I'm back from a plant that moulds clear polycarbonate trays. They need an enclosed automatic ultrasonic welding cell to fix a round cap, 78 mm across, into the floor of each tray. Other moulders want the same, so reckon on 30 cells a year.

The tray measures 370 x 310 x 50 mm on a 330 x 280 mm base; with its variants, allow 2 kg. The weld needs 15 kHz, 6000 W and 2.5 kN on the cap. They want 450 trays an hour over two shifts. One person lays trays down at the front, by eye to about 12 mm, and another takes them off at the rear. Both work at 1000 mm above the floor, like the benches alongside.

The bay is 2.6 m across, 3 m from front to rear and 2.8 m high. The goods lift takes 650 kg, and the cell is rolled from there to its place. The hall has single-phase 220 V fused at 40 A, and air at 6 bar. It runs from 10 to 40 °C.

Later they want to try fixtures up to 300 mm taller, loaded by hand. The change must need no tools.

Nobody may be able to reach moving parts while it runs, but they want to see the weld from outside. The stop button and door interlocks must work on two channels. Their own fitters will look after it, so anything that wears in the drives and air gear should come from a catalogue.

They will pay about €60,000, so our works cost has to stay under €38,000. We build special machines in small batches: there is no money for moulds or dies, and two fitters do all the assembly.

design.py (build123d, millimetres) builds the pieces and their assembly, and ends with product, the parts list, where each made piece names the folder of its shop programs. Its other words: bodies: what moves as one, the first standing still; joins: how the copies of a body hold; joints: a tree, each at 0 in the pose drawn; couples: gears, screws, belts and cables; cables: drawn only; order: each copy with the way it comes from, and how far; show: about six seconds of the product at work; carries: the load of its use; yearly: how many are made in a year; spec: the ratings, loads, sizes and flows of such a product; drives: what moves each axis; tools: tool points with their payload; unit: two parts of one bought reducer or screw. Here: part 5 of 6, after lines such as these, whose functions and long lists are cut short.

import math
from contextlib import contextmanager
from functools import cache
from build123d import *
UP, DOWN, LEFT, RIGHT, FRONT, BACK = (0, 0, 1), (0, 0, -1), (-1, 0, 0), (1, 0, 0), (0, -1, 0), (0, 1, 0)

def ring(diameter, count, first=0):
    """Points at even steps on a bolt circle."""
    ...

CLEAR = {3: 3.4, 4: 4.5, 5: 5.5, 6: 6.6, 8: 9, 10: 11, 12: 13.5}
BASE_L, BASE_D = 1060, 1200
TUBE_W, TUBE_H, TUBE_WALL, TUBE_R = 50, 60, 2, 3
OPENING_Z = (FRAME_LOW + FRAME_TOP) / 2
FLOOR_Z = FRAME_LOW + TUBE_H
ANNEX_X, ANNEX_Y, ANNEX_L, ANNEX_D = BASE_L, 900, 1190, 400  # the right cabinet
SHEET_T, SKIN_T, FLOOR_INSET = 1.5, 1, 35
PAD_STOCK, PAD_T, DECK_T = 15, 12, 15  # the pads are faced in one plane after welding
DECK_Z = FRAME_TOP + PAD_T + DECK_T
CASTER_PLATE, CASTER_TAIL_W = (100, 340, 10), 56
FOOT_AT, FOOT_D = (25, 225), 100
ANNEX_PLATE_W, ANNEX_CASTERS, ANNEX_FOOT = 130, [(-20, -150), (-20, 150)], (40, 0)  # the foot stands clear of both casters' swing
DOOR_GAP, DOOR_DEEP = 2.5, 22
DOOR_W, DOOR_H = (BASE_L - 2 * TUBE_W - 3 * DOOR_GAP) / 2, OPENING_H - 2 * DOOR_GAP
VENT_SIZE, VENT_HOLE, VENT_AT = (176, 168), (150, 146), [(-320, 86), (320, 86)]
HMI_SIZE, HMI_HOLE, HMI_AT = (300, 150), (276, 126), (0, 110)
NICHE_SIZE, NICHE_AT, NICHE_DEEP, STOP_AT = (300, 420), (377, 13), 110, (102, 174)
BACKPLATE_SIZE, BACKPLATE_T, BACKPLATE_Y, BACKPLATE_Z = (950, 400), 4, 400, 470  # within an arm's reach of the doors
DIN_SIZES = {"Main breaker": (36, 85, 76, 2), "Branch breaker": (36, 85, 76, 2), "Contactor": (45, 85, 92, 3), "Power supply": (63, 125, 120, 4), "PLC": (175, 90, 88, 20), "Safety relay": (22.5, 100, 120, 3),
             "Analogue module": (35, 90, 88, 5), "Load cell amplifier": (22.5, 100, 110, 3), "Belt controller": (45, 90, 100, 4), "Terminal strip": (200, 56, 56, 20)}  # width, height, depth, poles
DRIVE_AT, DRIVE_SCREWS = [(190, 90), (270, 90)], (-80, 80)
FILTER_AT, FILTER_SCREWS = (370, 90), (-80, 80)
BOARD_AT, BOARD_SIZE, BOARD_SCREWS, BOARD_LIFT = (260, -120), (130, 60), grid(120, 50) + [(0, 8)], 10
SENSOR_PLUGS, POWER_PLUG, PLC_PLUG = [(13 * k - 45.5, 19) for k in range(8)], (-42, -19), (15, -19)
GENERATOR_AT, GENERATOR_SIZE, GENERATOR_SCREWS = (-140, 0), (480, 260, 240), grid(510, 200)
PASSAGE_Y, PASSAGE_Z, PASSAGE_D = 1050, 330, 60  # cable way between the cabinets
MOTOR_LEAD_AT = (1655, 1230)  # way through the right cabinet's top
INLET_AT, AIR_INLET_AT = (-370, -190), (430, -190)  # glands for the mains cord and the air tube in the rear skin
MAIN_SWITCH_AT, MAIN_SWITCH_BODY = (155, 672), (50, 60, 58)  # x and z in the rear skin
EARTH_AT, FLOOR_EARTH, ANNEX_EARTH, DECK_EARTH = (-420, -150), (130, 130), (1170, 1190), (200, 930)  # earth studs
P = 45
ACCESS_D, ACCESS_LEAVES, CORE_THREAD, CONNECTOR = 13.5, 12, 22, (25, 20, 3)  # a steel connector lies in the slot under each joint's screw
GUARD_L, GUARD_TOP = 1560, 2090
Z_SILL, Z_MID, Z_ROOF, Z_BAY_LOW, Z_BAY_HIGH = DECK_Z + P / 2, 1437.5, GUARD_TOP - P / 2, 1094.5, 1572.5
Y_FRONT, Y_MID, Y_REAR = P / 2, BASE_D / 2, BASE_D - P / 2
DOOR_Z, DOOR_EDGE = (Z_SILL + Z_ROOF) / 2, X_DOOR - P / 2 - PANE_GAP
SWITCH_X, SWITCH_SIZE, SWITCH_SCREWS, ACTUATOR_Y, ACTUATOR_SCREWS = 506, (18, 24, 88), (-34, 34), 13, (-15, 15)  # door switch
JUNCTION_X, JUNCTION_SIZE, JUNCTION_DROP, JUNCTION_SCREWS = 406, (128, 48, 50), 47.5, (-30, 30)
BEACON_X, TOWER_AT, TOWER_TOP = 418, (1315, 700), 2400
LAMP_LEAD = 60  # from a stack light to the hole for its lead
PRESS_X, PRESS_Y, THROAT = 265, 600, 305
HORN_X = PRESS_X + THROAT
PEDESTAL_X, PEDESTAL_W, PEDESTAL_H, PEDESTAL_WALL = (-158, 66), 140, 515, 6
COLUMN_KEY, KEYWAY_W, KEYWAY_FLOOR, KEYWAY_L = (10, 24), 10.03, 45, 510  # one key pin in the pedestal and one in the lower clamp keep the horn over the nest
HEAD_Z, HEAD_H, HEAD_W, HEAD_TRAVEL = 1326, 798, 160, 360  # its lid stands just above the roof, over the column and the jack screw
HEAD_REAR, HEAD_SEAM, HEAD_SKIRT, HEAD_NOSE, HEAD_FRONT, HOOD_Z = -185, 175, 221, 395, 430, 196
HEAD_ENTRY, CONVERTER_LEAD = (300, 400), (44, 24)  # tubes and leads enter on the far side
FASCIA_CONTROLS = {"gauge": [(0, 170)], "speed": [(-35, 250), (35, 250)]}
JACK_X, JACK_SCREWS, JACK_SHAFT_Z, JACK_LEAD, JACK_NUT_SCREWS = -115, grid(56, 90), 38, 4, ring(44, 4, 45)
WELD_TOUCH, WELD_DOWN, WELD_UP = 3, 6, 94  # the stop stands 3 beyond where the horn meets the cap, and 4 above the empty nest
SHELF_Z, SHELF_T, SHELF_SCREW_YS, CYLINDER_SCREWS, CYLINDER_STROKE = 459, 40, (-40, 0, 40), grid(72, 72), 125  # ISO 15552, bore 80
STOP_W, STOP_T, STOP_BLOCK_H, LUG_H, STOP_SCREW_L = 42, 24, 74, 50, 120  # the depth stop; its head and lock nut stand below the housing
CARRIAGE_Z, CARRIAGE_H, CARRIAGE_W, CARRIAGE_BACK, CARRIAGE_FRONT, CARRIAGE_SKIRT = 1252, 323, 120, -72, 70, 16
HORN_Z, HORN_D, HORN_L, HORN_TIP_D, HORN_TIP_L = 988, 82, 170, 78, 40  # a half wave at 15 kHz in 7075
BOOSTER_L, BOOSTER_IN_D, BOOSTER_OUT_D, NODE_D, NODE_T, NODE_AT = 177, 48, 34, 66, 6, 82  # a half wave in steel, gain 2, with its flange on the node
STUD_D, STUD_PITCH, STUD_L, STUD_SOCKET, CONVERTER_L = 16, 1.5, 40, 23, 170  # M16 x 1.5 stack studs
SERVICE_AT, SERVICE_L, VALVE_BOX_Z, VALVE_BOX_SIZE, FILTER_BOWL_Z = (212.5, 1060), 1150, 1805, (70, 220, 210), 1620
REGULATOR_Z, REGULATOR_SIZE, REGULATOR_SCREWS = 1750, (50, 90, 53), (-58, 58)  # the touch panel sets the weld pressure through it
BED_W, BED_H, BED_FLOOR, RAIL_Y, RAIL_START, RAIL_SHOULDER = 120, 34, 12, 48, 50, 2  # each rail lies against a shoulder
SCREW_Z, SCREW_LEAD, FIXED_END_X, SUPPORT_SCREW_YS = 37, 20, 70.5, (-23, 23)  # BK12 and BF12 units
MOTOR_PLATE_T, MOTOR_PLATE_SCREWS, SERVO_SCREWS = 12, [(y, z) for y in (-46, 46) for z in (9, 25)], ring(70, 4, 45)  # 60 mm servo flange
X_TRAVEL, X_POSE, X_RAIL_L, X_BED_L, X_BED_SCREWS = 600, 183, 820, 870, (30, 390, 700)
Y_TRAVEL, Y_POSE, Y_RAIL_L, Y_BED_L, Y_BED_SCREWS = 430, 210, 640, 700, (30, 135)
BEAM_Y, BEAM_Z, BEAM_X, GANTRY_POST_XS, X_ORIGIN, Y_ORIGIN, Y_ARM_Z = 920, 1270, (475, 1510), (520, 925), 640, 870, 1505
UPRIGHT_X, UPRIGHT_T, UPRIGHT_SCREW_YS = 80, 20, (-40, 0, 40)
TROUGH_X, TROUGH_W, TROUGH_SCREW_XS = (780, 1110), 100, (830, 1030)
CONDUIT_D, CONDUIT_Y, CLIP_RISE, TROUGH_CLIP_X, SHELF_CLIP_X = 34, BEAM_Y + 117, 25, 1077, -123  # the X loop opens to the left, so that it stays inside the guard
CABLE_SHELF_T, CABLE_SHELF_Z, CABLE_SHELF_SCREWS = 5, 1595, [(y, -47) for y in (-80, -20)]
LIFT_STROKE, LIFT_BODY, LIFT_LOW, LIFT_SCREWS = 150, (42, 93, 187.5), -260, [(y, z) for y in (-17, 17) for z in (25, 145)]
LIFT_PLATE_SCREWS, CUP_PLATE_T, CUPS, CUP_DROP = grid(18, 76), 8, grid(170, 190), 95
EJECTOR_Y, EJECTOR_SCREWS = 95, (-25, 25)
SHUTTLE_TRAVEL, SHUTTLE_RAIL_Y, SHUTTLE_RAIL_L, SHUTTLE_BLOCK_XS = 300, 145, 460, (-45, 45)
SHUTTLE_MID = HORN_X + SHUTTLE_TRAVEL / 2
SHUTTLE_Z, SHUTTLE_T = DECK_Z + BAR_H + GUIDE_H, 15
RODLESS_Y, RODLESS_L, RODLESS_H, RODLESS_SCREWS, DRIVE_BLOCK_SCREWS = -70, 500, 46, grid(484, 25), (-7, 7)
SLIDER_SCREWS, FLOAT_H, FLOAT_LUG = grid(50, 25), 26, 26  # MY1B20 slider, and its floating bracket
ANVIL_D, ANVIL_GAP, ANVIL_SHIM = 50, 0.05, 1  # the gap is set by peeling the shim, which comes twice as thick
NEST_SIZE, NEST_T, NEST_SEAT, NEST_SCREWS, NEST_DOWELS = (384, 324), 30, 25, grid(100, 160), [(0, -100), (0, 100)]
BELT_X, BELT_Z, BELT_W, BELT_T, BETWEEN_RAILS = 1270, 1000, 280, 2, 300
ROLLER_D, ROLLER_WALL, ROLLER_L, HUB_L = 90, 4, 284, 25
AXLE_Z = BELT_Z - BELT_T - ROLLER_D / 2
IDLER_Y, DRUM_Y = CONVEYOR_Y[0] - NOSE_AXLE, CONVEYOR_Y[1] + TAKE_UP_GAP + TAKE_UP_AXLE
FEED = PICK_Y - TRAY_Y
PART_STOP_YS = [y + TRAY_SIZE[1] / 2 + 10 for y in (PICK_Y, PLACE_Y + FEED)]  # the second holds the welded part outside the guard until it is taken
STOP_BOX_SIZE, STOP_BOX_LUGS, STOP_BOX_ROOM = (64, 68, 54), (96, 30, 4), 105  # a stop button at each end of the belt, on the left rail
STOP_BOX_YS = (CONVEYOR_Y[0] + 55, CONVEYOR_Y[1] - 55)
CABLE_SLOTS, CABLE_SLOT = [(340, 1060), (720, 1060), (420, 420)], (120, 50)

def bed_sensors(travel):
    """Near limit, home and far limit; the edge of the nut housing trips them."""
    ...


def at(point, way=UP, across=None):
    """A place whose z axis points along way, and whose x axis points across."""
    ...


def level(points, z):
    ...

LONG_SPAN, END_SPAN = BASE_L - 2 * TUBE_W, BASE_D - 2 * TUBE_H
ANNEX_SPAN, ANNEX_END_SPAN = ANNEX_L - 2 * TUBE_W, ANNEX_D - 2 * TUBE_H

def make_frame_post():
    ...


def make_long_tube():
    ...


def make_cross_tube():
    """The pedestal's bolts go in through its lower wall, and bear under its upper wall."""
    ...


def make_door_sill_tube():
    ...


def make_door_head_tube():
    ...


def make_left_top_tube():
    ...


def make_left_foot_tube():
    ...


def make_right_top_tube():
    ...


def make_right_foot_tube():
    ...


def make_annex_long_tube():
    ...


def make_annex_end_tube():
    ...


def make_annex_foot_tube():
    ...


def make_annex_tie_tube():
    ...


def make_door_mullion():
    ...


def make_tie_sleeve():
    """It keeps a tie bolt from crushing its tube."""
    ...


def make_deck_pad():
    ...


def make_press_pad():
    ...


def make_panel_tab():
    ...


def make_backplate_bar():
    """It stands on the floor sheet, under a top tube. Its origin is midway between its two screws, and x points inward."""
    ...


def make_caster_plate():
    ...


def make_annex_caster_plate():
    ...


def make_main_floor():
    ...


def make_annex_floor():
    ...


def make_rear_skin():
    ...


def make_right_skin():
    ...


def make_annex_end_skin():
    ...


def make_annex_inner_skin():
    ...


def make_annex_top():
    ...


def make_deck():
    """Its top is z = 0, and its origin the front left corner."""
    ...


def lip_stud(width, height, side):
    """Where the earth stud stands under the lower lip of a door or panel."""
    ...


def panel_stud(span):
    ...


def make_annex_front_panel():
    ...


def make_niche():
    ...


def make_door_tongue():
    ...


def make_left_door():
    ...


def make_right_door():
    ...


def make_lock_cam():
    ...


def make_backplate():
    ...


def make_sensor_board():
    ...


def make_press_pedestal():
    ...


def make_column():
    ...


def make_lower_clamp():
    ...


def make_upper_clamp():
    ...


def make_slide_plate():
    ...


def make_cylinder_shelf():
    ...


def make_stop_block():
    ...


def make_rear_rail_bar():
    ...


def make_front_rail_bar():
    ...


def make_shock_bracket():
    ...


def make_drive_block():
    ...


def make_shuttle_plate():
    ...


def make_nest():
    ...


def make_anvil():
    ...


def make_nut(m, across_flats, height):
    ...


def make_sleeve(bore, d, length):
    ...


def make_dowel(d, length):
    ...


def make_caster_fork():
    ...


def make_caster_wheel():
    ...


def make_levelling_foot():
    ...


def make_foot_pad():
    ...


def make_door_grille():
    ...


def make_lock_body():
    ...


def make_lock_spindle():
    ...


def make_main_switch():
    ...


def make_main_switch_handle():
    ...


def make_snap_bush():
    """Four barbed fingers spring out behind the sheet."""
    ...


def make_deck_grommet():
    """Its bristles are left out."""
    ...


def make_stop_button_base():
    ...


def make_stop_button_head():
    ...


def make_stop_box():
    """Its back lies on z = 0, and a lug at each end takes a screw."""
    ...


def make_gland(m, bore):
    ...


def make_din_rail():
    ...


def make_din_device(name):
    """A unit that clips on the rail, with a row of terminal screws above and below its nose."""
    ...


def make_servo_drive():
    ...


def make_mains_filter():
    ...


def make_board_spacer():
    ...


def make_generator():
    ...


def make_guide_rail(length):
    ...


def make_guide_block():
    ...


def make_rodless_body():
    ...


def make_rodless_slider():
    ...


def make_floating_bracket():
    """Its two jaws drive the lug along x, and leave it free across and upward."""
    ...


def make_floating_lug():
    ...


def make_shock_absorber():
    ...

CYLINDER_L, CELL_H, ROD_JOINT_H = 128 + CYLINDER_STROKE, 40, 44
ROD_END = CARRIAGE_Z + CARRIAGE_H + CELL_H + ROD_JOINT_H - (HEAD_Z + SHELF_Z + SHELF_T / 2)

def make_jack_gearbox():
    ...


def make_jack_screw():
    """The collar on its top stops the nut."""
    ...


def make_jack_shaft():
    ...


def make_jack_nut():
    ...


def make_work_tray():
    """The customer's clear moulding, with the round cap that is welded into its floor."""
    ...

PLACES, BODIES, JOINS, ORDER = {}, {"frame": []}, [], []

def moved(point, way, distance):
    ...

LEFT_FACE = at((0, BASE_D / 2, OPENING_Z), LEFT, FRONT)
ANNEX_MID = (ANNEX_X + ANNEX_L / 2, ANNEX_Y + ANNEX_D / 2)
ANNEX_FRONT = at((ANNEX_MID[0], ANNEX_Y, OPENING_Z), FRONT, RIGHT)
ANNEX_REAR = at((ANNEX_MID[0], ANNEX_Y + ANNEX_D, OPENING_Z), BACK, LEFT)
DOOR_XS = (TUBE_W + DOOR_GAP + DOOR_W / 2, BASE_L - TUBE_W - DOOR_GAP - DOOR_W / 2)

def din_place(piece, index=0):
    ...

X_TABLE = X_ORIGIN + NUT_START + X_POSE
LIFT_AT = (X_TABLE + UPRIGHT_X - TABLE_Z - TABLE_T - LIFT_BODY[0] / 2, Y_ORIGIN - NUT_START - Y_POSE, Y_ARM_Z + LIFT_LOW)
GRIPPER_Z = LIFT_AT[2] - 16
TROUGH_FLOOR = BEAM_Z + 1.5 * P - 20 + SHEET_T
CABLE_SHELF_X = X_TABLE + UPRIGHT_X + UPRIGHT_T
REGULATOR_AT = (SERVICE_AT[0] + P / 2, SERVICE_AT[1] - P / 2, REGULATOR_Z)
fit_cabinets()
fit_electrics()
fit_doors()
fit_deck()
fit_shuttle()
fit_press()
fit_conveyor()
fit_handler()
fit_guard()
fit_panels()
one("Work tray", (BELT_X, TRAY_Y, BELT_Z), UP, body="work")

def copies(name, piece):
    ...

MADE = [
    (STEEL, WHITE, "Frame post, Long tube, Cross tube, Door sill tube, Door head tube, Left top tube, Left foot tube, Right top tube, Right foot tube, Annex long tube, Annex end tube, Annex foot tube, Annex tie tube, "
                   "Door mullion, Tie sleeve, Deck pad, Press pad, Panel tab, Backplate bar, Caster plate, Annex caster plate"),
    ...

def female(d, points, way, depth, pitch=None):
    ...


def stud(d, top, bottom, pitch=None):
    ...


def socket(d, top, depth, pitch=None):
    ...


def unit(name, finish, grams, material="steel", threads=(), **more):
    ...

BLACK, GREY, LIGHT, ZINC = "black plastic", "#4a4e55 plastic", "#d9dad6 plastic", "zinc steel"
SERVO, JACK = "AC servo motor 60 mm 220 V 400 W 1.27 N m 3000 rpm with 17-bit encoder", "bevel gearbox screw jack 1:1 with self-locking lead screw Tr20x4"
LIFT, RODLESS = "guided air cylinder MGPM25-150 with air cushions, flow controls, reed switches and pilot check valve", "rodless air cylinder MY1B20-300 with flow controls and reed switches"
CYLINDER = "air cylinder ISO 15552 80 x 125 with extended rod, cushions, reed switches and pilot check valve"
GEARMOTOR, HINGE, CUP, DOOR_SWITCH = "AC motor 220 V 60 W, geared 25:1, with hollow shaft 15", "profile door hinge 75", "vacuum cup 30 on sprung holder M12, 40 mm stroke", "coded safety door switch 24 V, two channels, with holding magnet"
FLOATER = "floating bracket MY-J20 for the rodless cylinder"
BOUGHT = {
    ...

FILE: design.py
    "Servo stator": unit(SERVO, "black paint", 1000, "aluminium"), "Servo rotor": unit(SERVO, "steel", 320),
    "Bumper": unit("ball screw stopper for BK12 with urethane pads", "aluminium", 110, "aluminium"),
    "Proximity switch": unit("inductive sensor M8 x 1, 2 mm on all metals, 24 V PNP", "chrome", 20, "brass", stud(8, 0, -32, 1)),
    "Photo switch": unit("photoelectric sensor M12 for clear objects, 24 V PNP", "chrome", 25, "brass", stud(12, 0, -19, 1)),
    "Lift body": unit(LIFT, "aluminium", 1500, "aluminium"), "Lift rods": unit(LIFT, "chrome", 1050, threads=female(6, level(LIFT_PLATE_SCREWS, -16), DOWN, 10)),
    "Cup holder": unit(CUP, "chrome", 60, "brass", stud(12, 0, -34, 1)), "Suction cup": unit(CUP, "black rubber", 6, "rubber NBR"),
    "Ejector": unit("vacuum ejector with valves and vacuum switch, 24 V 2 W", GREY, 110, "PA6"),
    "Rodless body": unit(RODLESS, "aluminium", 1200, "aluminium"), "Rodless slider": unit(RODLESS, "aluminium", 260, "aluminium", female(5, level(SLIDER_SCREWS, RODLESS_H), UP, 10)),
    "Floating bracket": unit(FLOATER, ZINC, 120), "Floating lug": unit(FLOATER, ZINC, 90, threads=female(5, [(x, 0, FLOAT_H) for x in DRIVE_BLOCK_SCREWS], UP, 16)),
    "Shock absorber": unit("shock absorber M12 x 1 with stop collar", "blackened steel", 40, threads=stud(12, 0, -40, 1)),
    "Weld cylinder": unit(CYLINDER, "aluminium", 2700, "aluminium", female(10, level(CYLINDER_SCREWS, 0), DOWN, 17)), "Weld piston": unit(CYLINDER, "chrome", 1250, threads=stud(20, ROD_END + 20, ROD_END - 20, 1.5)),
    "Load cell": unit("load cell 5 kN", "stainless steel", 520, "stainless steel", stud(16, 0, -22) + socket(20, CELL_H, 22, 1.5)),
    "Floating joint": unit("compact floating joint M20 x 1.5, 1 mm and 5 degrees", "blackened steel", 520, threads=stud(20, 0, -20, 1.5) + socket(20, ROD_JOINT_H, 22, 1.5)),
    "Node rim ring": {"bought": "ORING 65x3"}, "Node face ring": {"bought": "ORING 57x4"},
    "Converter": unit("piezoelectric converter 15 kHz 6000 W, air cooled", "aluminium", 2300, "aluminium", female(STUD_D, [(0, 0, 0)], DOWN, STUD_SOCKET, STUD_PITCH)),
    "Stack stud": unit("stack stud M16 x 1.5 x 40", "blackened steel", 55, threads=stud(STUD_D, 0, -STUD_L, STUD_PITCH)),
    "Clamp lever": unit("adjustable clamp lever M12 x 110", "black paint", 420, "zinc", stud(12, 0, -110)),
    "Jack gearbox": unit(JACK, "aluminium", 1000, "aluminium"), "Jack screw": unit(JACK, "steel", 1650), "Jack shaft": unit(JACK, "steel", 120),
    "Jack nut": unit(JACK, "brass", 340, "bronze", female(6, level(JACK_NUT_SCREWS, 0), UP, 12)),
    "Handwheel": unit("spoked handwheel 125 with handle", "black paint", 300, "aluminium", female(6, [(0, 16, 9)], BACK, 10)),
    "Weld regulator": unit("electro-pneumatic regulator 0.05 to 9 bar, set and read by 0 to 10 V, 24 V 3 W", "#2f3a3c plastic", 430, "aluminium"),
    "Pressure gauge": unit("panel pressure gauge 50, 10 bar", "#e8e8e6 plastic", 90, "brass", stud(16, 0, -14, 1.5)),
    "Speed control": unit("panel flow control valve", "chrome", 50, "brass", stud(16, 0, -14, 1.5)), "Panel nut": {"bought": "ISO4035 M16x1.5"},
    "Valve box": unit("valve terminal in its box: three 5/2 valves, cooling air valve, doubled and monitored safety dump valve and pressure switch, 24 V 10 W", "#23262b paint", 3200, "aluminium"),
    "Filter regulator": unit("air filter regulator G1/4, 5 micron, with gauge", "#2f3a3c plastic", 480, "aluminium"),
    "Belt": unit("rubber conveyor belt 280 x 2, one fabric ply, closed by a plastic spiral lace", "#17352a rubber", 3200, "rubber NBR"),
    "Gearmotor": unit(GEARMOTOR, "#b9bdc2 paint", 3100, "aluminium"), "Gearmotor sleeve": unit(GEARMOTOR, "steel", 400), "Drum key": unit("parallel key DIN 6885 5 x 5 x 30", "steel", 6),
    "Bearing inner ring": {"bought": "BEARING 6004"}, "Bearing outer ring": {"bought": "BEARING 6004"},
    "Anvil shim": unit("laminated shim 11 x 50 x 1, peeled down from 2 mm in leaves of 0.05", "stainless steel", 14, "stainless steel"),
    "Rod lock nut": {"bought": "ISO4035 M20x1.5"}, "Cup holder nut": {"bought": "ISO4035 M12x1"}, "Earth stud": {"bought": "STUD M5x12"},
    "Take-up screw": {"bought": "ISO4017 M8x60"}, "Depth stop screw": {"bought": f"ISO4017 M10x{STOP_SCREW_L}"},
    "Dowel": {"bought": "ISO2338 8x24"}, "Small dowel": {"bought": "ISO2338 6x16"}, "Column key": {"bought": "ISO2338 10x24"},
    "Work tray": unit("the customer's polycarbonate moulding", "clear", 900, "PC", prop=True),
}
STANDARDS = {"Cap screw": "ISO4762", "Button screw": "ISO7380", "Hexagon screw": "ISO4017", "Set screw": "ISO4026", "Washer": "ISO7089", "Tapping screw": "TAPPING", "Nut": "ISO4032", "Clinch nut": "CLINCH"}
PIECES = {name: {"folder": name.lower().replace(" ", "_").replace("-", "_"), "material": material, "finish": finish} for material, finish, names in MADE for name in names.split(", ")} | BOUGHT
for name in PLACES:
    kind, _, size = name.rpartition(" ")
    if kind in STANDARDS and name not in PIECES:
        PIECES[name] = {"bought": f"{STANDARDS[kind]} {size}"}
    elif kind == "Slot strip":
        PIECES[name] = unit(f"slot cover strip 8, cut to {size}", BLACK, round(0.03 * float(size)), "PVC")
PIECES["Caster plate"]["threads"] = female(16, [(*FOOT_AT, CASTER_PLATE[2] / 2)], UP, CASTER_PLATE[2])
PIECES["Annex caster plate"]["threads"] = female(16, [(*ANNEX_FOOT, CASTER_PLATE[2])], UP, CASTER_PLATE[2])
PIECES["Stop block"]["threads"] = female(10, [(STOP_T / 2, 0, 0)], DOWN, CORE_THREAD)
PIECES["Booster"]["threads"] = socket(STUD_D, BOOSTER_L, STUD_SOCKET, STUD_PITCH) + female(STUD_D, [(0, 0, 0)], DOWN, STUD_SOCKET, STUD_PITCH)


def slide(name, parent, body, point, axis, travel, **more):
    return {"name": name, "type": "slide", "on": parent, "moves": body, "at": point, "axis": axis, "range": travel, **more}


def hinge(name, parent, body, point, axis, **more):
    return {"name": name, "type": "hinge", "on": parent, "moves": body, "at": point, "axis": axis, **more}


X_SCREW_Z = BEAM_Z + 2 * P + SCREW_Z
Y_SCREW_X = X_TABLE + UPRIGHT_X - SCREW_Z
JACK_AT = (PRESS_X + JACK_X, PRESS_Y, DECK_Z + PEDESTAL_H + JACK_SHAFT_Z)
SERVO_THRUST = round(2 * math.pi * 1270 * 0.9 / SCREW_LEAD)
BELT_STEP = math.pi * (ROLLER_D + 2 * BELT_T) / 360
LOAD_X, BELT_PICK_X = HORN_X + SHUTTLE_TRAVEL - LIFT_AT[0], BELT_X - LIFT_AT[0]
# The cups meet the tray's floor at these depths. The lift goes on to its end, and the sprung holders give 5 in the nest and 27 on the belt
NEST_DIP, BELT_DIP = (GRIPPER_Z - CUP_PLATE_T - CUP_DROP - z - 3 for z in (SHUTTLE_Z + SHUTTLE_T + NEST_SEAT, BELT_Z))
SERVO_SPEED, BELT_SPEED = 3000 * SCREW_LEAD / 60, 310


def air_force(bore):
    """Newtons at 6 bar."""
    return round(0.6 * math.pi * bore**2 / 4)


def belt_until(seconds):
    """The drum and the part on the belt, so long after the start."""
    angle = min(BELT_SPEED * seconds, FEED / BELT_STEP)
    return {"conveyor": angle, "feed": angle * BELT_STEP}


def cable(d, finish, *route):
    """route: corner points, with a body's name before those that move with it. Corners get a radius of 3.5 d; from one body to the next it hangs free."""
    runs = [] if isinstance(route[0], str) else [("frame", [])]
    for item in route:
        runs.append((item, [])) if isinstance(item, str) else runs[-1][1].append(Vector(item))
    through = []
    for body, points in runs:
        legs = [(b - a).normalized() for a, b in zip(points, points[1:])]
        stations = [(points[0], legs[0])]
        for corner, before, after in zip(points[1:], legs, legs[1:]):
            cut = 3.5 * d * math.tan(math.radians(before.get_angle(after)) / 2)
            stations += [(corner - before * cut, before), (corner + after * cut, after)] if cut > 0.1 else []
        through += [[body, [round(v, 1) for v in p], [round(v, 3) for v in way]] for p, way in stations + [(points[-1], legs[-1])]]
    return {"d": d, "finish": finish, "through": through}


POWER, SIGNAL, MOTOR, EARTH, TUBE, HOSE = "black rubber", "#70757c plastic", "#e07b1a plastic", "#7fb21e plastic", "#1f5fb8 plastic", "black plastic"
FEEDER = 12  # 3 x 6 mm2, for all that only the C40 protects
DRIVE_XS, FILTER_X = [BASE_L / 2 + x for x, _ in DRIVE_AT], BASE_L / 2 + FILTER_AT[0]
DRIVE_Z, PLATE_Y, INLET_Z = BACKPLATE_Z + DRIVE_AT[0][1], BACKPLATE_Y - BACKPLATE_T, OPENING_Z + INLET_AT[1]
CONDUIT_LANES, SHELF_RUN, STUD_TOP = [(0, 0), *ring(20, 8)], CABLE_SHELF_Z + 8, FLOOR_Z + 12
SWITCH_BACK, SLOT_Y = BASE_D - TUBE_R - SKIN_T - MAIN_SWITCH_BODY[2], CABLE_SLOTS[1][1]
EARTH_X, EARTH_Y, EARTH_Z = BASE_L / 2 + EARTH_AT[0], PLATE_Y - 8, BACKPLATE_Z + EARTH_AT[1]
DUCT_ZS = {-1: 290, 0: 465, 1: 680}  # wiring runs below, between and above the two rails
OVER_Z, UNDER_Z, BEHIND_Y = 705, 230, BACKPLATE_Y + 60  # leads from behind the backplate pass over it or under it


def terminal(piece, side, along=0, out=30, index=0, run=None):
    """From a rail device's upper (1) or lower (-1) terminals, so far out from the backplate, to the wiring run."""
    x, z = din_place(piece, index)
    x, y, row = BASE_L / 2 + x + along, PLATE_Y - out, 1 if z > 0 else -1
    return [(x, y, BACKPLATE_Z + z + side * DIN_SIZES[piece][1] / 2), (x, y, run or DUCT_ZS[(row + side) // 2])]


def from_behind(piece, side, along=0, out=50, index=0):
    """Over the backplate to an upper terminal, or under it to a lower one."""
    end, corner = terminal(piece, side, along, out, index, OVER_Z if side > 0 else UNDER_Z)
    return [(corner[0], BEHIND_Y, corner[2]), corner, end]


def link(d, finish, start, end):
    return cable(d, finish, *start, *end[::-1])


def board_plug(x, z, out):
    x, z = BASE_L / 2 + BOARD_AT[0] + x, BACKPLATE_Z + BOARD_AT[1] + z
    return [(x, PLATE_Y - out, z), (x, PLATE_Y - BOARD_LIFT - 1.6, z)]


def rear_slot(x):
    """Down through the deck behind the gantry."""
    return [(x, SLOT_Y, 880), (x, SLOT_Y, OVER_Z)]


def to_board(channel):
    """Over the backplate and down beside the drives, to a sensor channel."""
    x = DRIVE_XS[1] + 32 + 5 * channel
    return [(x, BEHIND_Y, OVER_Z), (x, PLATE_Y - 100, OVER_Z), (x, PLATE_Y - 100, 460), *board_plug(*SENSOR_PLUGS[channel], 100)]


def to_drive(index, rise, x, out):
    """Over the backplate and a servo drive, and back into one of its plugs."""
    plug = DRIVE_XS[index] + 7
    return [*rear_slot(x), (plug, BEHIND_Y, OVER_Z), (plug, PLATE_Y - out, OVER_Z), (plug, PLATE_Y - out, DRIVE_Z + rise), (plug, PLATE_Y - 165, DRIVE_Z + rise)]


def sensor_home(axis, k, x):
    """An axis's home switch goes to the sensor board, its limit switches to its drive."""
    return [*rear_slot(x), *to_board(axis)] if k == 1 else to_drive(axis, 5 * k, x, 212 - 3 * k)


def conduit(dy=0, dz=0):
    """From the clip on the cable shelf, round the rolling loop, to the clip in the trough."""
    x, y, high, low = CABLE_SHELF_X + SHELF_CLIP_X, CONDUIT_Y + dy, CABLE_SHELF_Z + CLIP_RISE + dz, TROUGH_FLOOR + CLIP_RISE - dz
    return [(x + 20, y, high), (x - 70, y, high), "frame", (TROUGH_CLIP_X - 90, y, low), (TROUGH_CLIP_X + 20, y, low)]


def x_loop(lane, onward):
    """Through the conduit, out at the trough's end, and back under the trough."""
    dy, dz = CONDUIT_LANES[lane]
    x, y, z = TROUGH_X[1] + 55, CONDUIT_Y + dy, TROUGH_FLOOR + CLIP_RISE - dz
    return [*conduit(dy, dz)[:-1], (x, y, z), (x, y, BEAM_Z - 20 + dz), (onward, y, BEAM_Z - 20 + dz)]


def along_shelf(lane, y):
    x = CABLE_SHELF_X - 54 + 5.5 * lane
    return [(x, y, SHELF_RUN), (x, CONDUIT_Y + CONDUIT_LANES[lane][0], SHELF_RUN)]


def y_arch(lane):
    """From the Y table over the arch to the cable shelf."""
    run = along_shelf(lane, BEAM_Y - 90)
    return ["x table", (*run[0][:2], 1700), *run]


def lip_earth(datum, point):
    """Down onto the stud on a door's or panel's lower lip."""
    top = tuple((datum * Pos(*moved(point, BACK, 12))).position)
    return [moved(top, UP, 35), top]


def passage(y, z):
    return [(BASE_L + 70, PASSAGE_Y + y, PASSAGE_Z + z), (BASE_L - 70, PASSAGE_Y + y, PASSAGE_Z + z)]


def generator_plug(y):
    x = ANNEX_MID[0] + GENERATOR_AT[0] - GENERATOR_SIZE[0] / 2 - 18
    return [(x, PASSAGE_Y + y, FLOOR_Z + SKIN_T + 140), (x - 30, PASSAGE_Y + y, FLOOR_Z + SKIN_T + 140)]


def head_entry(x, z, inner=648):
    """Inward through the far cover."""
    return ["head", *[(PRESS_X + HEAD_ENTRY[0] + x, y, HEAD_Z + HEAD_ENTRY[1] + z) for y in (730, inner)]]


def weld_loop(x, radius, top):
    """A loop that hangs between the far cover and the carriage, and rolls as that rises."""
    y, low, fixed = PRESS_Y + (CARRIAGE_W + HEAD_W) / 4, CARRIAGE_Z + CARRIAGE_H - 30, PRESS_X + HEAD_ENTRY[0] + x
    return [*head_entry(x, -4, y), (fixed, y, low + WELD_UP / 2), "carriage", (fixed + 2 * radius, y, low), (fixed + 2 * radius, y, top)]


def riser(x, y, *heights):
    """Through the deck beside the service post."""
    return [(CABLE_SLOTS[0][0] + x, CABLE_SLOTS[0][1] + y, z) for z in heights]


def front_slot(x, y, high, low):
    return [(CABLE_SLOTS[2][0] + x, CABLE_SLOTS[2][1] + y, z) for z in (high, low)]


def stop_lead(y, side, drop):
    """From under a stop box to the left rail's side."""
    x, z = BELT_X - RAIL_SIDE, RAIL_SLOT_Z - drop
    return [(x - 23, y, AXLE_Z + P / 2 - STOP_BOX_SIZE[1] / 2), (x - 23, y, z), (x, y + 65 * side, z)]


def valve_port(k):
    """Up into the valve box from the right, so that the way from the rear door to the handwheel stays free."""
    y, bottom = SERVICE_AT[1] - 145 + 13 * k, VALVE_BOX_Z - VALVE_BOX_SIZE[2] / 2
    return [(REGULATOR_AT[0] + 70, y, bottom - 45), (VALVE_X, y, bottom - 45), (VALVE_X, y, bottom)]


def valve_to_head(k):
    y = SERVICE_AT[1] - 130 + 20 * k
    return [(VALVE_X, y, VALVE_TOP), (VALVE_X, y, 1975), (380, y - 90, 1975)]


RAIL_SIDE, RAIL_SLOT_Z, PHOTO_Z = BETWEEN_RAILS / 2 + P + 4, AXLE_Z - P / 2, AXLE_Z + P + 28  # leads are tied along the conveyor's rails, clear of the nest
X_MOTOR_X, RODLESS_Z = X_ORIGIN - MOTOR_PLATE_T, DECK_Z + 14
LIFT_SIDE, CUP_TOP = LIFT_AT[1] + LIFT_BODY[1] / 2, GRIPPER_Z + 30
CUP_AT = [(LIFT_AT[0] + x, LIFT_AT[1] + y) for x, y in CUPS]
EJECTOR_X, EJECTOR_TOP = LIFT_AT[0] + LIFT_BODY[0] / 2 - 12, Y_ARM_Z + EJECTOR_Y + 29
PORT_ZS = [HEAD_Z + SHELF_Z + SHELF_T / 2 + z for z in (22, CYLINDER_L - 22)]
GAUGE_Z, SPEED_Z = (HEAD_Z + HOOD_Z + places[0][1] for places in FASCIA_CONTROLS.values())
STOP_BACK = (ANNEX_MID[0] + NICHE_AT[0] + STOP_AT[0], ANNEX_Y + NICHE_DEEP + 44, OPENING_Z + NICHE_AT[1] + STOP_AT[1])
CONVERTER_TOP, LEAD_AT = HORN_Z + HORN_L + BOOSTER_L + CONVERTER_L, (HORN_X + CONVERTER_LEAD[0], PRESS_Y + CONVERTER_LEAD[1])
CARRIAGE_TOP, JUNCTION_Z, SWITCH_LEAD_Y = CARRIAGE_Z + CARRIAGE_H, Z_ROOF - JUNCTION_DROP, P - SWITCH_SIZE[1] / 2
VALVE_X, VALVE_TOP, BOWL_X = SERVICE_AT[0] - (P + VALVE_BOX_SIZE[0]) / 2, VALVE_BOX_Z + VALVE_BOX_SIZE[2] / 2, SERVICE_AT[0] - P / 2 - 48
REGULATOR_X, REGULATOR_TOP = REGULATOR_AT[0] + 28, REGULATOR_Z + REGULATOR_SIZE[1] / 2

# Cables are drawn whole, with all their cores; plugs, ties and wiring ducts are left out
# Supply rails
#   220 V AC 33 A: gland, lockable main switch, C40 breaker, filter, and two safety contactors in series to the terminal strip; 3 x 6 mm2 as far as the generator and each C10 breaker.
#   Earth: from the main switch's terminal to the backplate's stud, and on to the terminal strip, both frames, the deck, both doors and all three panels.
#   24 V DC 10 A: the power supply, fed ahead of the contactors through a C10 breaker, for PLC, amplifier, safety relay, panel, valves, fans, lamps and sensor board (fused at 1 A).
#   Air at 6 bar: rear inlet, filter regulator, valve terminal with dump valve. The weld valve is fed through the weld regulator, whose pressure the gauge shows at all times.
# Loads
#   Converter 6000 W: generator (terminal strip, 28 A), by coaxial lead through the head. PLC starts it by its control lead once the weld force is reached.
#   X and Y servos 2.8 A, 10 A peak: a drive each (terminal strip, second C10 breaker), orange motor lead 4 x 1 mm2 and grey encoder lead. No brakes: both axes lie level.
#   Belt motor 0.6 A: speed controller (the same breaker). No part is put down while the outfeed sensor sees one.
#   Weld cylinder, shuttle, lift, converter cooling and ejector: valve terminal and ejector valves, on PLC outputs; with axes, lamps, belt and generator, 21 of its 24.
#   Four limit switches: the drives' own inputs. Two home switches, two part sensors and the shuttle's two switches: sensor board, channels 1 to 6, and on to PLC inputs.
#   Load cell: amplifier, analogue module. Weld regulator: analogue module. Weld cylinder switches: PLC. Lift switches and vacuum switch: PLC, by the ejector's lead.
#   Three stop buttons and both door switches, in series on two channels: safety relay, which at once drops both halves of the dump valve and has the PLC brake the axes and switch off the belt and the generator, and 0.3 s later drops both contactors.
#   Two fans 6 W: power supply. Two stack lights, through the junction box, and the touch panel: PLC.
CABLES = [
    cable(16, POWER, (FILTER_X, BASE_D + 100, INLET_Z), (FILTER_X, 1110, INLET_Z), (140, 1010, INLET_Z), (140, 1010, MAIN_SWITCH_AT[1]), (140, SWITCH_BACK, MAIN_SWITCH_AT[1])),
    cable(FEEDER, POWER, (170, SWITCH_BACK, MAIN_SWITCH_AT[1]), (170, 990, MAIN_SWITCH_AT[1]), (105, 800, 690), (105, PLATE_Y - 105, 690), (105, PLATE_Y - 105, DUCT_ZS[0]), *terminal("Main breaker", -1)[::-1]),
    cable(FEEDER, POWER, *terminal("Main breaker", 1), (FILTER_X, PLATE_Y - 30, DUCT_ZS[1]), (FILTER_X, PLATE_Y - 30, DRIVE_Z + 70)),
    cable(FEEDER, POWER, (FILTER_X, PLATE_Y - 46, DRIVE_Z - 70), (FILTER_X, PLATE_Y - 46, 440), *terminal("Contactor", -1, -12, 46, run=440)[::-1]),
    link(FEEDER, POWER, terminal("Contactor", 1, -14, 46), terminal("Contactor", 1, 14, 46, 1)),
    cable(FEEDER, POWER, terminal("Contactor", -1, 0, 14, 1)[0], terminal("Terminal strip", 1, 25, 14)[0]),
    link(FEEDER, POWER, terminal("Contactor", -1, 14), terminal("Branch breaker", 1)),
    link(FEEDER, POWER, terminal("Terminal strip", -1, 50, 14, run=275), terminal("Branch breaker", -1, 0, 14, 1, 275)),
    cable(14, POWER, *from_behind("Terminal strip", -1, 80, 28)[::-1], (760, PASSAGE_Y - 60, PASSAGE_Z), (880, PASSAGE_Y + 16, PASSAGE_Z), *passage(16, 0)[::-1], *generator_plug(30)[::-1]),
    cable(6, POWER, *terminal("Branch breaker", -1, 0, 50), (360, PLATE_Y - 92, DUCT_ZS[-1]), terminal("Power supply", -1, 15, 92)[0]),
    link(6, POWER, terminal("Branch breaker", 1, -10, 55, 1, 452), terminal("Belt controller", 1, 12, 55, run=452)),
    *[cable(8, POWER, *terminal("Branch breaker", 1, 10, 12 + 12 * k, 1, 455), (DRIVE_XS[k], PLATE_Y - 12 - 12 * k, 455), (DRIVE_XS[k], PLATE_Y - 12 - 12 * k, DRIVE_Z - 72)) for k in (0, 1)],
    cable(5, EARTH, (135, 1165, MAIN_SWITCH_AT[1] - MAIN_SWITCH_BODY[1] / 2), (135, 1165, 240), (EARTH_X, PLATE_Y - 50, 240), (EARTH_X, PLATE_Y - 50, EARTH_Z), (EARTH_X, PLATE_Y - 12, EARTH_Z)),
    cable(5, EARTH, *terminal("Terminal strip", -1, -90, 8, run=EARTH_Z), (EARTH_X + 2.5, EARTH_Y, EARTH_Z)),
    cable(5, EARTH, (EARTH_X, EARTH_Y, EARTH_Z - 2.5), (EARTH_X, EARTH_Y, 255), (*FLOOR_EARTH, 255), (*FLOOR_EARTH, STUD_TOP)),
    cable(5, EARTH, *from_behind("Terminal strip", -1, -75, 20)[::-1], (*DECK_EARTH, UNDER_Z), (*DECK_EARTH, DECK_Z - DECK_T - 6)),
    cable(5, EARTH, *from_behind("Terminal strip", -1, -60, 20)[::-1], (900, PASSAGE_Y - 40, UNDER_Z), *passage(-14, -14)[::-1], (1170, 1100, 260), (*ANNEX_EARTH, 260), (*ANNEX_EARTH, STUD_TOP)),
    *[cable(4, EARTH, (*FLOOR_EARTH, STUD_TOP), (*FLOOR_EARTH, 240), (x + side * 100, FLOOR_EARTH[1], 240), body, *lip_earth(at((x, 0, OPENING_Z), FRONT, RIGHT), lip_stud(DOOR_W, DOOR_H, side)))
      for body, x, side in zip(("left door", "right door"), DOOR_XS, (-1, 1))],
    *[cable(4, EARTH, (*stud_at, STUD_TOP), (*stud_at, 235), *way, *lip_earth(face, panel_stud(span)))
      for stud_at, way, face, span in ((FLOOR_EARTH, [], LEFT_FACE, END_SPAN), (ANNEX_EARTH, [], ANNEX_REAR, ANNEX_SPAN), (ANNEX_EARTH, [(ANNEX_EARTH[0], ANNEX_Y + 30, 235)], ANNEX_FRONT, ANNEX_SPAN))],
    link(5, SIGNAL, terminal("Power supply", 1, 12, 14, run=665), terminal("PLC", 1, -80, 14, run=665)),
    link(5, SIGNAL, terminal("Power supply", 1, 8, 95), terminal("Safety relay", 1, 0, 95)),
    link(4, SIGNAL, terminal("Power supply", -1, 26, 80, run=480), terminal("Load cell amplifier", 1, 0, 80, run=480)),
    link(4, SIGNAL, terminal("Load cell amplifier", 1, 0, 64, run=495), terminal("Analogue module", -1, -5, 64, run=495)),
    *[link(4, SIGNAL, terminal("Safety relay", 1, 6, 70 - 7 * k, run=660), terminal("Contactor", 1, 0, 70 - 7 * k, k, 660)) for k in (0, 1)],
    link(4, SIGNAL, terminal("Safety relay", -1, run=500), terminal("PLC", -1, 78, run=500)),
    cable(4, SIGNAL, terminal("PLC", -1, -35, 66)[0], terminal("Belt controller", 1, 0, 66)[0]),
    *[cable(6, SIGNAL, *terminal("PLC", 1, 80 - 12 * k, 10 + 8 * k), (DRIVE_XS[k], PLATE_Y - 10 - 8 * k, DUCT_ZS[1]), (DRIVE_XS[k], PLATE_Y - 10 - 8 * k, DRIVE_Z + 72)) for k in (0, 1)],
    cable(4, SIGNAL, *terminal("Power supply", -1, -10, 98, run=300), (*board_plug(*POWER_PLUG, 98)[0][:2], 300), *board_plug(*POWER_PLUG, 98)),
    cable(7, SIGNAL, *terminal("PLC", -1, 50, 66, run=455), (*board_plug(*PLC_PLUG, 66)[0][:2], 455), *board_plug(*PLC_PLUG, 66)),
    cable(7, SIGNAL, *generator_plug(-30), *passage(-16, 0), (900, 1000, 420), (600, 800, OVER_Z), *from_behind("PLC", 1, 55)),
    cable(5, SIGNAL, *stop_lead(STOP_BOX_YS[0], 1, 21), *stop_lead(STOP_BOX_YS[1] + 10, -1, 21)[::-1]),
    cable(5, SIGNAL, *stop_lead(STOP_BOX_YS[1] - 10, -1, 15), (BELT_X - RAIL_SIDE, SLOT_Y, RAIL_SLOT_Z - 15), (771, SLOT_Y, RAIL_SLOT_Z - 15), *rear_slot(771), *from_behind("Safety relay", 1, 0, 41)),
    cable(5, SIGNAL, STOP_BACK, (STOP_BACK[0], 1110, STOP_BACK[2]), (1190, 1110, STOP_BACK[2]), (1190, PASSAGE_Y, PASSAGE_Z + 20), *passage(0, 20), (900, 1000, OVER_Z), *from_behind("Safety relay", 1, 6, 82)),
    cable(8, MOTOR, (BELT_X + RAIL_SIDE + 34, DRUM_Y - 38, AXLE_Z + 150), (BELT_X + RAIL_SIDE + 34, DRUM_Y - 100, AXLE_Z + 150), (BELT_X + RAIL_SIDE + 1, DRUM_Y - 150, RAIL_SLOT_Z), (BELT_X + RAIL_SIDE + 1, MOTOR_LEAD_AT[1], RAIL_SLOT_Z),
          (*MOTOR_LEAD_AT, RAIL_SLOT_Z), (*MOTOR_LEAD_AT, 735), (1200, MOTOR_LEAD_AT[1], 735), (1200, PASSAGE_Y + 60, PASSAGE_Z - 19), (1180, PASSAGE_Y, PASSAGE_Z - 19),
          *passage(0, -19), (900, PASSAGE_Y - 70, UNDER_Z + 15), *from_behind("Belt controller", -1, 12)),
    cable(7, POWER, *generator_plug(0), *passage(0, 0), *riser(40, 0, PASSAGE_Z, 1900), *weld_loop(-15, 41, CARRIAGE_TOP + 38),
          (LEAD_AT[0] + 3, LEAD_AT[1] - 3, CARRIAGE_TOP + 38), (LEAD_AT[0] + 3, LEAD_AT[1] - 3, CONVERTER_TOP + 32), (HORN_X + 26, PRESS_Y + 10, CONVERTER_TOP)),
    cable(5, SIGNAL, *from_behind("Load cell amplifier", -1)[::-1], *riser(25, 12, UNDER_Z, 1900), *weld_loop(2, 24, CARRIAGE_TOP + 20), (HORN_X + 10, PRESS_Y + 55, CARRIAGE_TOP + 20), (HORN_X, PRESS_Y + 25, CARRIAGE_TOP + 20)),
    cable(4, SIGNAL, *from_behind("PLC", 1, -5)[::-1], *riser(12, 12, OVER_Z, 1900), *head_entry(-20, 8, 673), (HORN_X - 25, 673, 1930), (HORN_X - 25, PRESS_Y + 44.5, 1930)),
    *[cable(d, SIGNAL, *start[::-1], *riser(x, 12, OVER_Z, z), (VALVE_X + out, SERVICE_AT[1] + 12, z), (VALVE_X + out, SERVICE_AT[1] + 12, VALVE_TOP))
      for d, start, x, z, out in ((5, from_behind("Safety relay", 1, -6, 48), -30, 1995, -12), (8, from_behind("PLC", 1, -50), -42, 1980, 8))],
    cable(5, SIGNAL, *from_behind("Analogue module", 1)[::-1], *riser(0, 12, OVER_Z, 1840), (REGULATOR_X, REGULATOR_AT[1] + 12, 1840), (REGULATOR_X, REGULATOR_AT[1] + 12, REGULATOR_TOP)),
    *[cable(d, finish, (X_MOTOR_X - back, BEAM_Y + 40, X_SCREW_Z), (X_MOTOR_X - back, SLOT_Y, X_SCREW_Z), (X_MOTOR_X - back, SLOT_Y, 1000), *to_drive(0, rise, x, out))
      for d, finish, back, rise, x, out in ((8, MOTOR, 70, -45, 684, 225), (7, SIGNAL, 100, 45, 672, 195))],
    *[cable(d, finish, "x table", (Y_SCREW_X, Y_ORIGIN + MOTOR_PLATE_T + back, Y_ARM_Z + 40), (Y_SCREW_X, Y_ORIGIN + MOTOR_PLATE_T + back, CABLE_SHELF_Z + CLIP_RISE), *x_loop(lane, x), (x, SLOT_Y, 1100), *to_drive(1, rise, x, out))
      for d, finish, back, lane, rise, x, out in ((8, MOTOR, 70, 0, -45, 708, 225), (7, SIGNAL, 100, 1, 45, 696, 195))],
    cable(CONDUIT_D, HOSE, "x table", *conduit()),  # corrugated conduit round the nine leads and tubes of the X loop
    *[cable(4, SIGNAL, (X_ORIGIN + u, BEAM_Y - BED_W / 2 - 14, X_SCREW_Z - 14), (X_ORIGIN + u, BEAM_Y - 90, X_SCREW_Z - 14), (X_ORIGIN + u, BEAM_Y - 90, 1345 - 6 * k), (X_ORIGIN + u - 50, BEAM_Y - 52, 1345 - 6 * k),
            (640 - 6 * k, BEAM_Y - 52, 1345 - 6 * k), (640 - 6 * k, BEAM_Y - 52, 1100), *sensor_home(0, k, 730 + 5 * k)) for k, u in enumerate(bed_sensors(X_TRAVEL))],
    *[cable(4, SIGNAL, "x table", (Y_SCREW_X + 14, Y_ORIGIN - u, Y_ARM_Z + BED_W / 2 + 14), (Y_SCREW_X + 14, Y_ORIGIN - u, SHELF_RUN), *along_shelf(2 + k, Y_ORIGIN - u + 40),
            *x_loop(2 + k, 745 + 5 * k), (745 + 5 * k, SLOT_Y, 1100), *sensor_home(1, k, 745 + 5 * k)) for k, u in enumerate(bed_sensors(Y_TRAVEL))],
    *[cable(4, SIGNAL, (BELT_X, y + 38, PHOTO_Z), (BELT_X, y + 55, PHOTO_Z), (BELT_X - RAIL_SIDE, y + 55, PHOTO_Z), (BELT_X - RAIL_SIDE, y + 55, RAIL_SLOT_Z - 5 * k), (BELT_X - RAIL_SIDE, SLOT_Y, RAIL_SLOT_Z - 5 * k),
            (760 + 5 * k, SLOT_Y, RAIL_SLOT_Z - 5 * k), *rear_slot(760 + 5 * k), *to_board(2 + k)) for k, y in enumerate(PART_STOP_YS)],
    cable(4, SIGNAL, (SHUTTLE_MID - RODLESS_L / 2, PRESS_Y + RODLESS_Y + 6, DECK_Z + 26), (400, PRESS_Y + RODLESS_Y + 6, DECK_Z + 26), *front_slot(-20, 0, DECK_Z + 26, 690), (790, 500, 690), *to_board(4)),
    cable(4, SIGNAL, (SHUTTLE_MID + RODLESS_L / 2, PRESS_Y + RODLESS_Y + 6, DECK_Z + 26), (990, PRESS_Y + RODLESS_Y + 6, DECK_Z + 26), (990, SLOT_Y - 12, DECK_Z + 26), (765, SLOT_Y - 12, DECK_Z + 26),
          (765, SLOT_Y - 12, OVER_Z), *to_board(5)),
    cable(4, SIGNAL, "y table", (EJECTOR_X, LIFT_AT[1], LIFT_AT[2] + LIFT_BODY[2]), (EJECTOR_X, LIFT_AT[1], Y_ARM_Z + EJECTOR_Y - 15)),
    cable(6, HOSE, "y table", (EJECTOR_X, LIFT_AT[1] + 30, EJECTOR_TOP - 14), (EJECTOR_X, LIFT_AT[1] + 30, 1700), *y_arch(5), *x_loop(5, 720), (720, SLOT_Y, 1100), *rear_slot(720), *from_behind("PLC", 1, 40)),
    cable(5, SIGNAL, (SWITCH_X, SWITCH_LEAD_Y, DOOR_Z - SWITCH_SIZE[2] / 2), (SWITCH_X, SWITCH_LEAD_Y, 900), (SWITCH_X, 100, DECK_Z + 30), *front_slot(20, -12, DECK_Z + 30, 712),
          *terminal("Safety relay", 1, -6, 82, run=712)[::-1]),
    cable(5, SIGNAL, (SWITCH_X, BASE_D - SWITCH_LEAD_Y, DOOR_Z - SWITCH_SIZE[2] / 2), (SWITCH_X, BASE_D - SWITCH_LEAD_Y, 900), (SWITCH_X, BASE_D - 80, DECK_Z + 45), *riser(45, 14, DECK_Z + 45, OVER_Z), *from_behind("Safety relay", 1, 6, 48)),
    cable(5, HOSE, (BEACON_X, Y_FRONT + 22, GUARD_TOP + 18), (BEACON_X, Y_FRONT + LAMP_LEAD, GUARD_TOP + 18), (BEACON_X, Y_FRONT + LAMP_LEAD, JUNCTION_Z + JUNCTION_SIZE[1] / 2)),
    cable(5, HOSE, (TOWER_AT[0], TOWER_AT[1] + 8, GUARD_TOP + 22), (TOWER_AT[0], TOWER_AT[1] + LAMP_LEAD, GUARD_TOP + 22), (TOWER_AT[0], TOWER_AT[1] + LAMP_LEAD, 2035), (TOWER_AT[0], 70, 2035), (JUNCTION_X + JUNCTION_SIZE[0] / 2, 70, 2035)),
    cable(7, HOSE, (JUNCTION_X - JUNCTION_SIZE[0] / 2, 70, 2035), (55, 70, 2035), (55, CABLE_SLOTS[0][1] + 12, 2035), *riser(-15, 12, 2035, OVER_Z), *from_behind("PLC", 1, -20)),
    cable(6, SIGNAL, (45, BASE_D / 2, OPENING_Z + HMI_AT[1]), (130, BASE_D / 2, OPENING_Z + HMI_AT[1]), (130, BASE_D / 2, OVER_Z), *from_behind("PLC", 1, -65)),
    *[cable(4, SIGNAL, (58, BASE_D / 2 - x - 45, OPENING_Z + z - 50), (140, BASE_D / 2 - x - 45, OPENING_Z + z - 50), *way)
      for (x, z), way in zip(VENT_AT, ([(140, 875, OVER_Z), *from_behind("Power supply", 1, -15, 82)], terminal("Power supply", -1, -22, 92, run=OPENING_Z + VENT_AT[1][1] - 50)[::-1]))],
    cable(10, TUBE, (BASE_L / 2 - AIR_INLET_AT[0], BASE_D + 100, INLET_Z), (BASE_L / 2 - AIR_INLET_AT[0], 1100, INLET_Z), *riser(-45, -6, INLET_Z + 60, 1480), (295, 1135, FILTER_BOWL_Z), (BOWL_X, 1135, FILTER_BOWL_Z),
          (BOWL_X, SERVICE_AT[1] + 28, FILTER_BOWL_Z)),
    cable(10, TUBE, (BOWL_X, SERVICE_AT[1] - 28, FILTER_BOWL_Z), (BOWL_X, SERVICE_AT[1] - 70, FILTER_BOWL_Z), (BOWL_X, SERVICE_AT[1] - 70, VALVE_TOP - VALVE_BOX_SIZE[2])),
    *[cable(8, TUBE, (SERVICE_AT[0] - P / 2, REGULATOR_AT[1] - 60, z), (REGULATOR_X, REGULATOR_AT[1] - 60, z), (REGULATOR_X, REGULATOR_AT[1] - REGULATOR_SIZE[0] / 2, z)) for z in (REGULATOR_Z - 25, REGULATOR_Z + 25)],
    cable(6, TUBE, (SHUTTLE_MID - RODLESS_L / 2, PRESS_Y + RODLESS_Y, RODLESS_Z), (420, PRESS_Y + RODLESS_Y, RODLESS_Z), (420, 470, DECK_Z + 40), *front_slot(0, 0, DECK_Z + 40, 685), *riser(0, -12, 685, 1500), *valve_port(0)),
    cable(6, TUBE, (SHUTTLE_MID + RODLESS_L / 2, PRESS_Y + RODLESS_Y, RODLESS_Z), (1000, PRESS_Y + RODLESS_Y, RODLESS_Z), (1000, 420, DECK_Z + 26), *front_slot(40, 0, DECK_Z + 26, 685), *riser(12, -12, 685, 1500), *valve_port(1)),
    *[cable(6, HOSE, "y table", (LIFT_AT[0], LIFT_SIDE, LIFT_AT[2] + z), (LIFT_AT[0], LIFT_SIDE + out, LIFT_AT[2] + z), (LIFT_AT[0], LIFT_SIDE + out, 1700), *y_arch(lane), *x_loop(lane, 420), *valve_port(lane - 4))
      for z, out, lane in ((170, 30, 6), (15, 42, 7))],
    cable(6, HOSE, "y table", (EJECTOR_X, LIFT_AT[1] + 15, EJECTOR_TOP), (EJECTOR_X, LIFT_AT[1] + 15, 1700), *y_arch(8), *x_loop(8, 420), *valve_port(4)),
    cable(6, HOSE, "y table", (EJECTOR_X, LIFT_AT[1] - 15, EJECTOR_TOP), (EJECTOR_X, LIFT_AT[1] - 15, EJECTOR_TOP + 40), (EJECTOR_X - 50, LIFT_AT[1] - 15, EJECTOR_TOP + 40), "lift", (*CUP_AT[0], CUP_TOP + 200), (*CUP_AT[0], CUP_TOP)),
    *[cable(4, TUBE, "lift", (*a, CUP_TOP), (*a, CUP_TOP + 25), (*b, CUP_TOP + 25), (*b, CUP_TOP)) for a, b in ((CUP_AT[0], CUP_AT[1]), (CUP_AT[0], CUP_AT[2]), (CUP_AT[1], CUP_AT[3]))],
    *[cable(6, TUBE, *valve_to_head(k), *head_entry(x, z), (out, 648, HEAD_Z + HEAD_ENTRY[1] + z), (out, PRESS_Y + y, SPEED_Z - 35), (out, PRESS_Y + y, SPEED_Z - 6.5))
      for k, x, z, out, y in ((0, 14, 4, 660, 35), (1, 0, 12, 676, -35))],
    cable(4, TUBE, *valve_to_head(2), *weld_loop(-6, 32, CARRIAGE_TOP + 28), (LEAD_AT[0] - 3, LEAD_AT[1] + 4, CARRIAGE_TOP + 28), (LEAD_AT[0] - 3, LEAD_AT[1] + 4, CONVERTER_TOP + 32), (HORN_X + 18, PRESS_Y + 22, CONVERTER_TOP)),
    cable(4, TUBE, (REGULATOR_X, REGULATOR_AT[1] - 12, REGULATOR_TOP), (REGULATOR_X, REGULATOR_AT[1] - 12, 1975), (380, 900, 1975), *head_entry(18, -8), (668, 648, 1718), (668, 648, GAUGE_Z - 5), (668, PRESS_Y + 6.5, GAUGE_Z)),
    cable(4, TUBE, "head", (HORN_X - 9, PRESS_Y + 62, PORT_ZS[1]), (HORN_X - 35, PRESS_Y + 62, PORT_ZS[1]), (HORN_X - 35, PRESS_Y + 62, PORT_ZS[0]), (HORN_X - 9, PRESS_Y + 62, PORT_ZS[0])),
    cable(6, TUBE, "head", (660, PRESS_Y + 35, SPEED_Z + 6.5), (660, PRESS_Y + 35, PORT_ZS[1]), (625, PRESS_Y + 66, PORT_ZS[1]), (HORN_X + 9, PRESS_Y + 66, PORT_ZS[1])),
    cable(6, TUBE, "head", (676, PRESS_Y - 35, SPEED_Z + 6.5), (676, PRESS_Y - 35, PORT_ZS[0]), (676, PRESS_Y + 66, PORT_ZS[0]), (HORN_X + 9, PRESS_Y + 66, PORT_ZS[0])),
]

if __name__ == "__main__":
    assembly = Compound(children=[
        *copies("Frame post", make_frame_post()),  # Frame post
        *copies("Door sill tube", make_door_sill_tube()),  # Door sill tube
        *copies("Left foot tube", make_left_foot_tube()),  # Left foot tube
        *copies("Right foot tube", make_right_foot_tube()),  # Right foot tube
        *copies("Long tube", make_long_tube()),  # Long tube
        *copies("Main floor", make_main_floor()),  # Main floor
        *copies("Door head tube", make_door_head_tube()),  # Door head tube
        *copies("Left top tube", make_left_top_tube()),  # Left top tube
        *copies("Right top tube", make_right_top_tube()),  # Right top tube
        *copies("Door mullion", make_door_mullion()),  # Door mullion
        *copies("Tie sleeve", make_tie_sleeve()),  # Tie sleeve
        *copies("Cross tube", make_cross_tube()),  # Cross tube
        *copies("Deck pad", make_deck_pad()),  # Deck pad
        *copies("Press pad", make_press_pad()),  # Press pad
        *copies("Caster plate", make_caster_plate()),  # Caster plate
        *copies("Panel tab", make_panel_tab()),  # Panel tab
        *copies("Backplate bar", make_backplate_bar()),  # Backplate bar
        *copies("Rear skin", make_rear_skin()),  # Rear skin
        *copies("Right skin", make_right_skin()),  # Right skin
        *copies("Annex long tube", make_annex_long_tube()),  # Annex long tube
        *copies("Annex tie tube", make_annex_tie_tube()),  # Annex tie tube
        *copies("Annex end tube", make_annex_end_tube()),  # Annex end tube
        *copies("Annex foot tube", make_annex_foot_tube()),  # Annex foot tube
        *copies("Annex floor", make_annex_floor()),  # Annex floor
        *copies("Annex caster plate", make_annex_caster_plate()),  # Annex caster plate
        *copies("Annex front panel", make_annex_front_panel()),  # Annex front panel
        *copies("Niche", make_niche()),  # Niche
        *copies("Annex inner skin", make_annex_inner_skin()),  # Annex inner skin
        *copies("Annex end skin", make_annex_end_skin()),  # Annex end skin
        *copies("Annex top", make_annex_top()),  # Annex top
        *copies("Caster fork", make_caster_fork()),  # Caster fork
        *copies("Caster wheel", make_caster_wheel()),  # Caster wheel
        *copies("Levelling foot", make_levelling_foot()),  # Levelling foot
        *copies("Foot pad", make_foot_pad()),  # Foot pad
        *copies("Earth stud", make_sleeve(0, 5, 12)),  # Earth stud
        *copies("Snap bush", make_snap_bush()),  # Snap bush
        *copies("Mains gland", make_gland(25, 17)),  # Mains gland
        *copies("Gland nut", make_nut(25, 32, 6)),  # Gland nut
        *copies("Small gland", make_gland(20, 11)),  # Small gland
        *copies("Small gland nut", make_nut(20, 26, 6)),  # Small gland nut
        *copies("Backplate", make_backplate()),  # Backplate
        *copies("DIN rail", make_din_rail()),  # DIN rail
        *copies("Main breaker", make_din_device("Main breaker")),  # Main breaker
        *copies("Contactor", make_din_device("Contactor")),  # Contactor
        *copies("Power supply", make_din_device("Power supply")),  # Power supply
        *copies("PLC", make_din_device("PLC")),  # PLC
        *copies("Analogue module", make_din_device("Analogue module")),  # Analogue module
        *copies("Load cell amplifier", make_din_device("Load cell amplifier")),  # Load cell amplifier
        *copies("Safety relay", make_din_device("Safety relay")),  # Safety relay
        *copies("Terminal strip", make_din_device("Terminal strip")),  # Terminal strip
        *copies("Belt controller", make_din_device("Belt controller")),  # Belt controller
        *copies("Branch breaker", make_din_device("Branch breaker")),  # Branch breaker
        *copies("Servo drive", make_servo_drive()),  # Servo drive
        *copies("Mains filter", make_mains_filter()),  # Mains filter
        *copies("Board spacer", make_board_spacer()),  # Board spacer
        *copies("Sensor board", make_sensor_board()),  # Sensor board
        *copies("Main switch handle", make_main_switch_handle()),  # Main switch handle
        *copies("Main switch", make_main_switch()),  # Main switch
        *copies("Stop button base", make_stop_button_base()),  # Stop button base
        *copies("Stop button head", make_stop_button_head()),  # Stop button head
        *copies("Stop button nut", make_nut(22, 28, 6)),  # Stop button nut
        *copies("Stop box", make_stop_box()),  # Stop box
        *copies("Stop box head", make_stop_button_head()),  # Stop box head
        *copies("Generator", make_generator()),  # Generator
        *copies("Door washer", make_sleeve(6.4, 12, DOOR_GAP - 0.05)),  # Door washer
        *copies("Left door", make_left_door()),  # Left door
        *copies("Door tongue", make_door_tongue()),  # Door tongue
        *copies("Door grille", make_door_grille()),  # Door grille
        *copies("Right door", make_right_door()),  # Right door
        *copies("Lock body", make_lock_body()),  # Lock body
        *copies("Lock spindle", make_lock_spindle()),  # Lock spindle
        *copies("Lock cam", make_lock_cam()),  # Lock cam
        *copies("Deck", make_deck()),  # Deck
        *copies("Deck grommet", make_deck_grommet()),  # Deck grommet
        *copies("Anvil shim", make_sleeve(CLEAR[10], ANVIL_D, ANVIL_SHIM)),  # Anvil shim
        *copies("Anvil", make_anvil()),  # Anvil
        *copies("Rodless body", make_rodless_body()),  # Rodless body
        *copies("Rodless slider", make_rodless_slider()),  # Rodless slider
        *copies("Floating bracket", make_floating_bracket()),  # Floating bracket
        *copies("Floating lug", make_floating_lug()),  # Floating lug
        *copies("Rear rail bar", make_rear_rail_bar()),  # Rear rail bar
        *copies("Front rail bar", make_front_rail_bar()),  # Front rail bar
        *copies("Shock bracket", make_shock_bracket()),  # Shock bracket
        *copies("Shock absorber", make_shock_absorber()),  # Shock absorber
        *copies("Guide rail 460", make_guide_rail(460)),  # Guide rail 460
        *copies("Guide block", make_guide_block()),  # Guide block
        *copies("Drive block", make_drive_block()),  # Drive block
        *copies("Shuttle plate", make_shuttle_plate()),  # Shuttle plate
        *copies("Dowel", make_dowel(8, 24)),  # Dowel
        *copies("Small dowel", make_dowel(6, 16)),  # Small dowel
        *copies("Nest", make_nest()),  # Nest
        *copies("Work tray", make_work_tray()),  # Work tray
        *copies("Press pedestal", make_press_pedestal()),  # Press pedestal
        *copies("Column", make_column()),  # Column
        *copies("Column key", make_dowel(*COLUMN_KEY)),  # Column key
        *copies("Jack gearbox", make_jack_gearbox()),  # Jack gearbox
        *copies("Jack screw", make_jack_screw()),  # Jack screw
        *copies("Jack shaft", make_jack_shaft()),  # Jack shaft
        *copies("Jack nut", make_jack_nut()),  # Jack nut
        *copies("Slide plate", make_slide_plate()),  # Slide plate
        *copies("Lower clamp", make_lower_clamp()),  # Lower clamp
        *copies("Upper clamp", make_upper_clamp()),  # Upper clamp
        *copies("Cylinder shelf", make_cylinder_shelf()),  # Cylinder shelf
        *copies("Stop block", make_stop_block()),  # Stop block
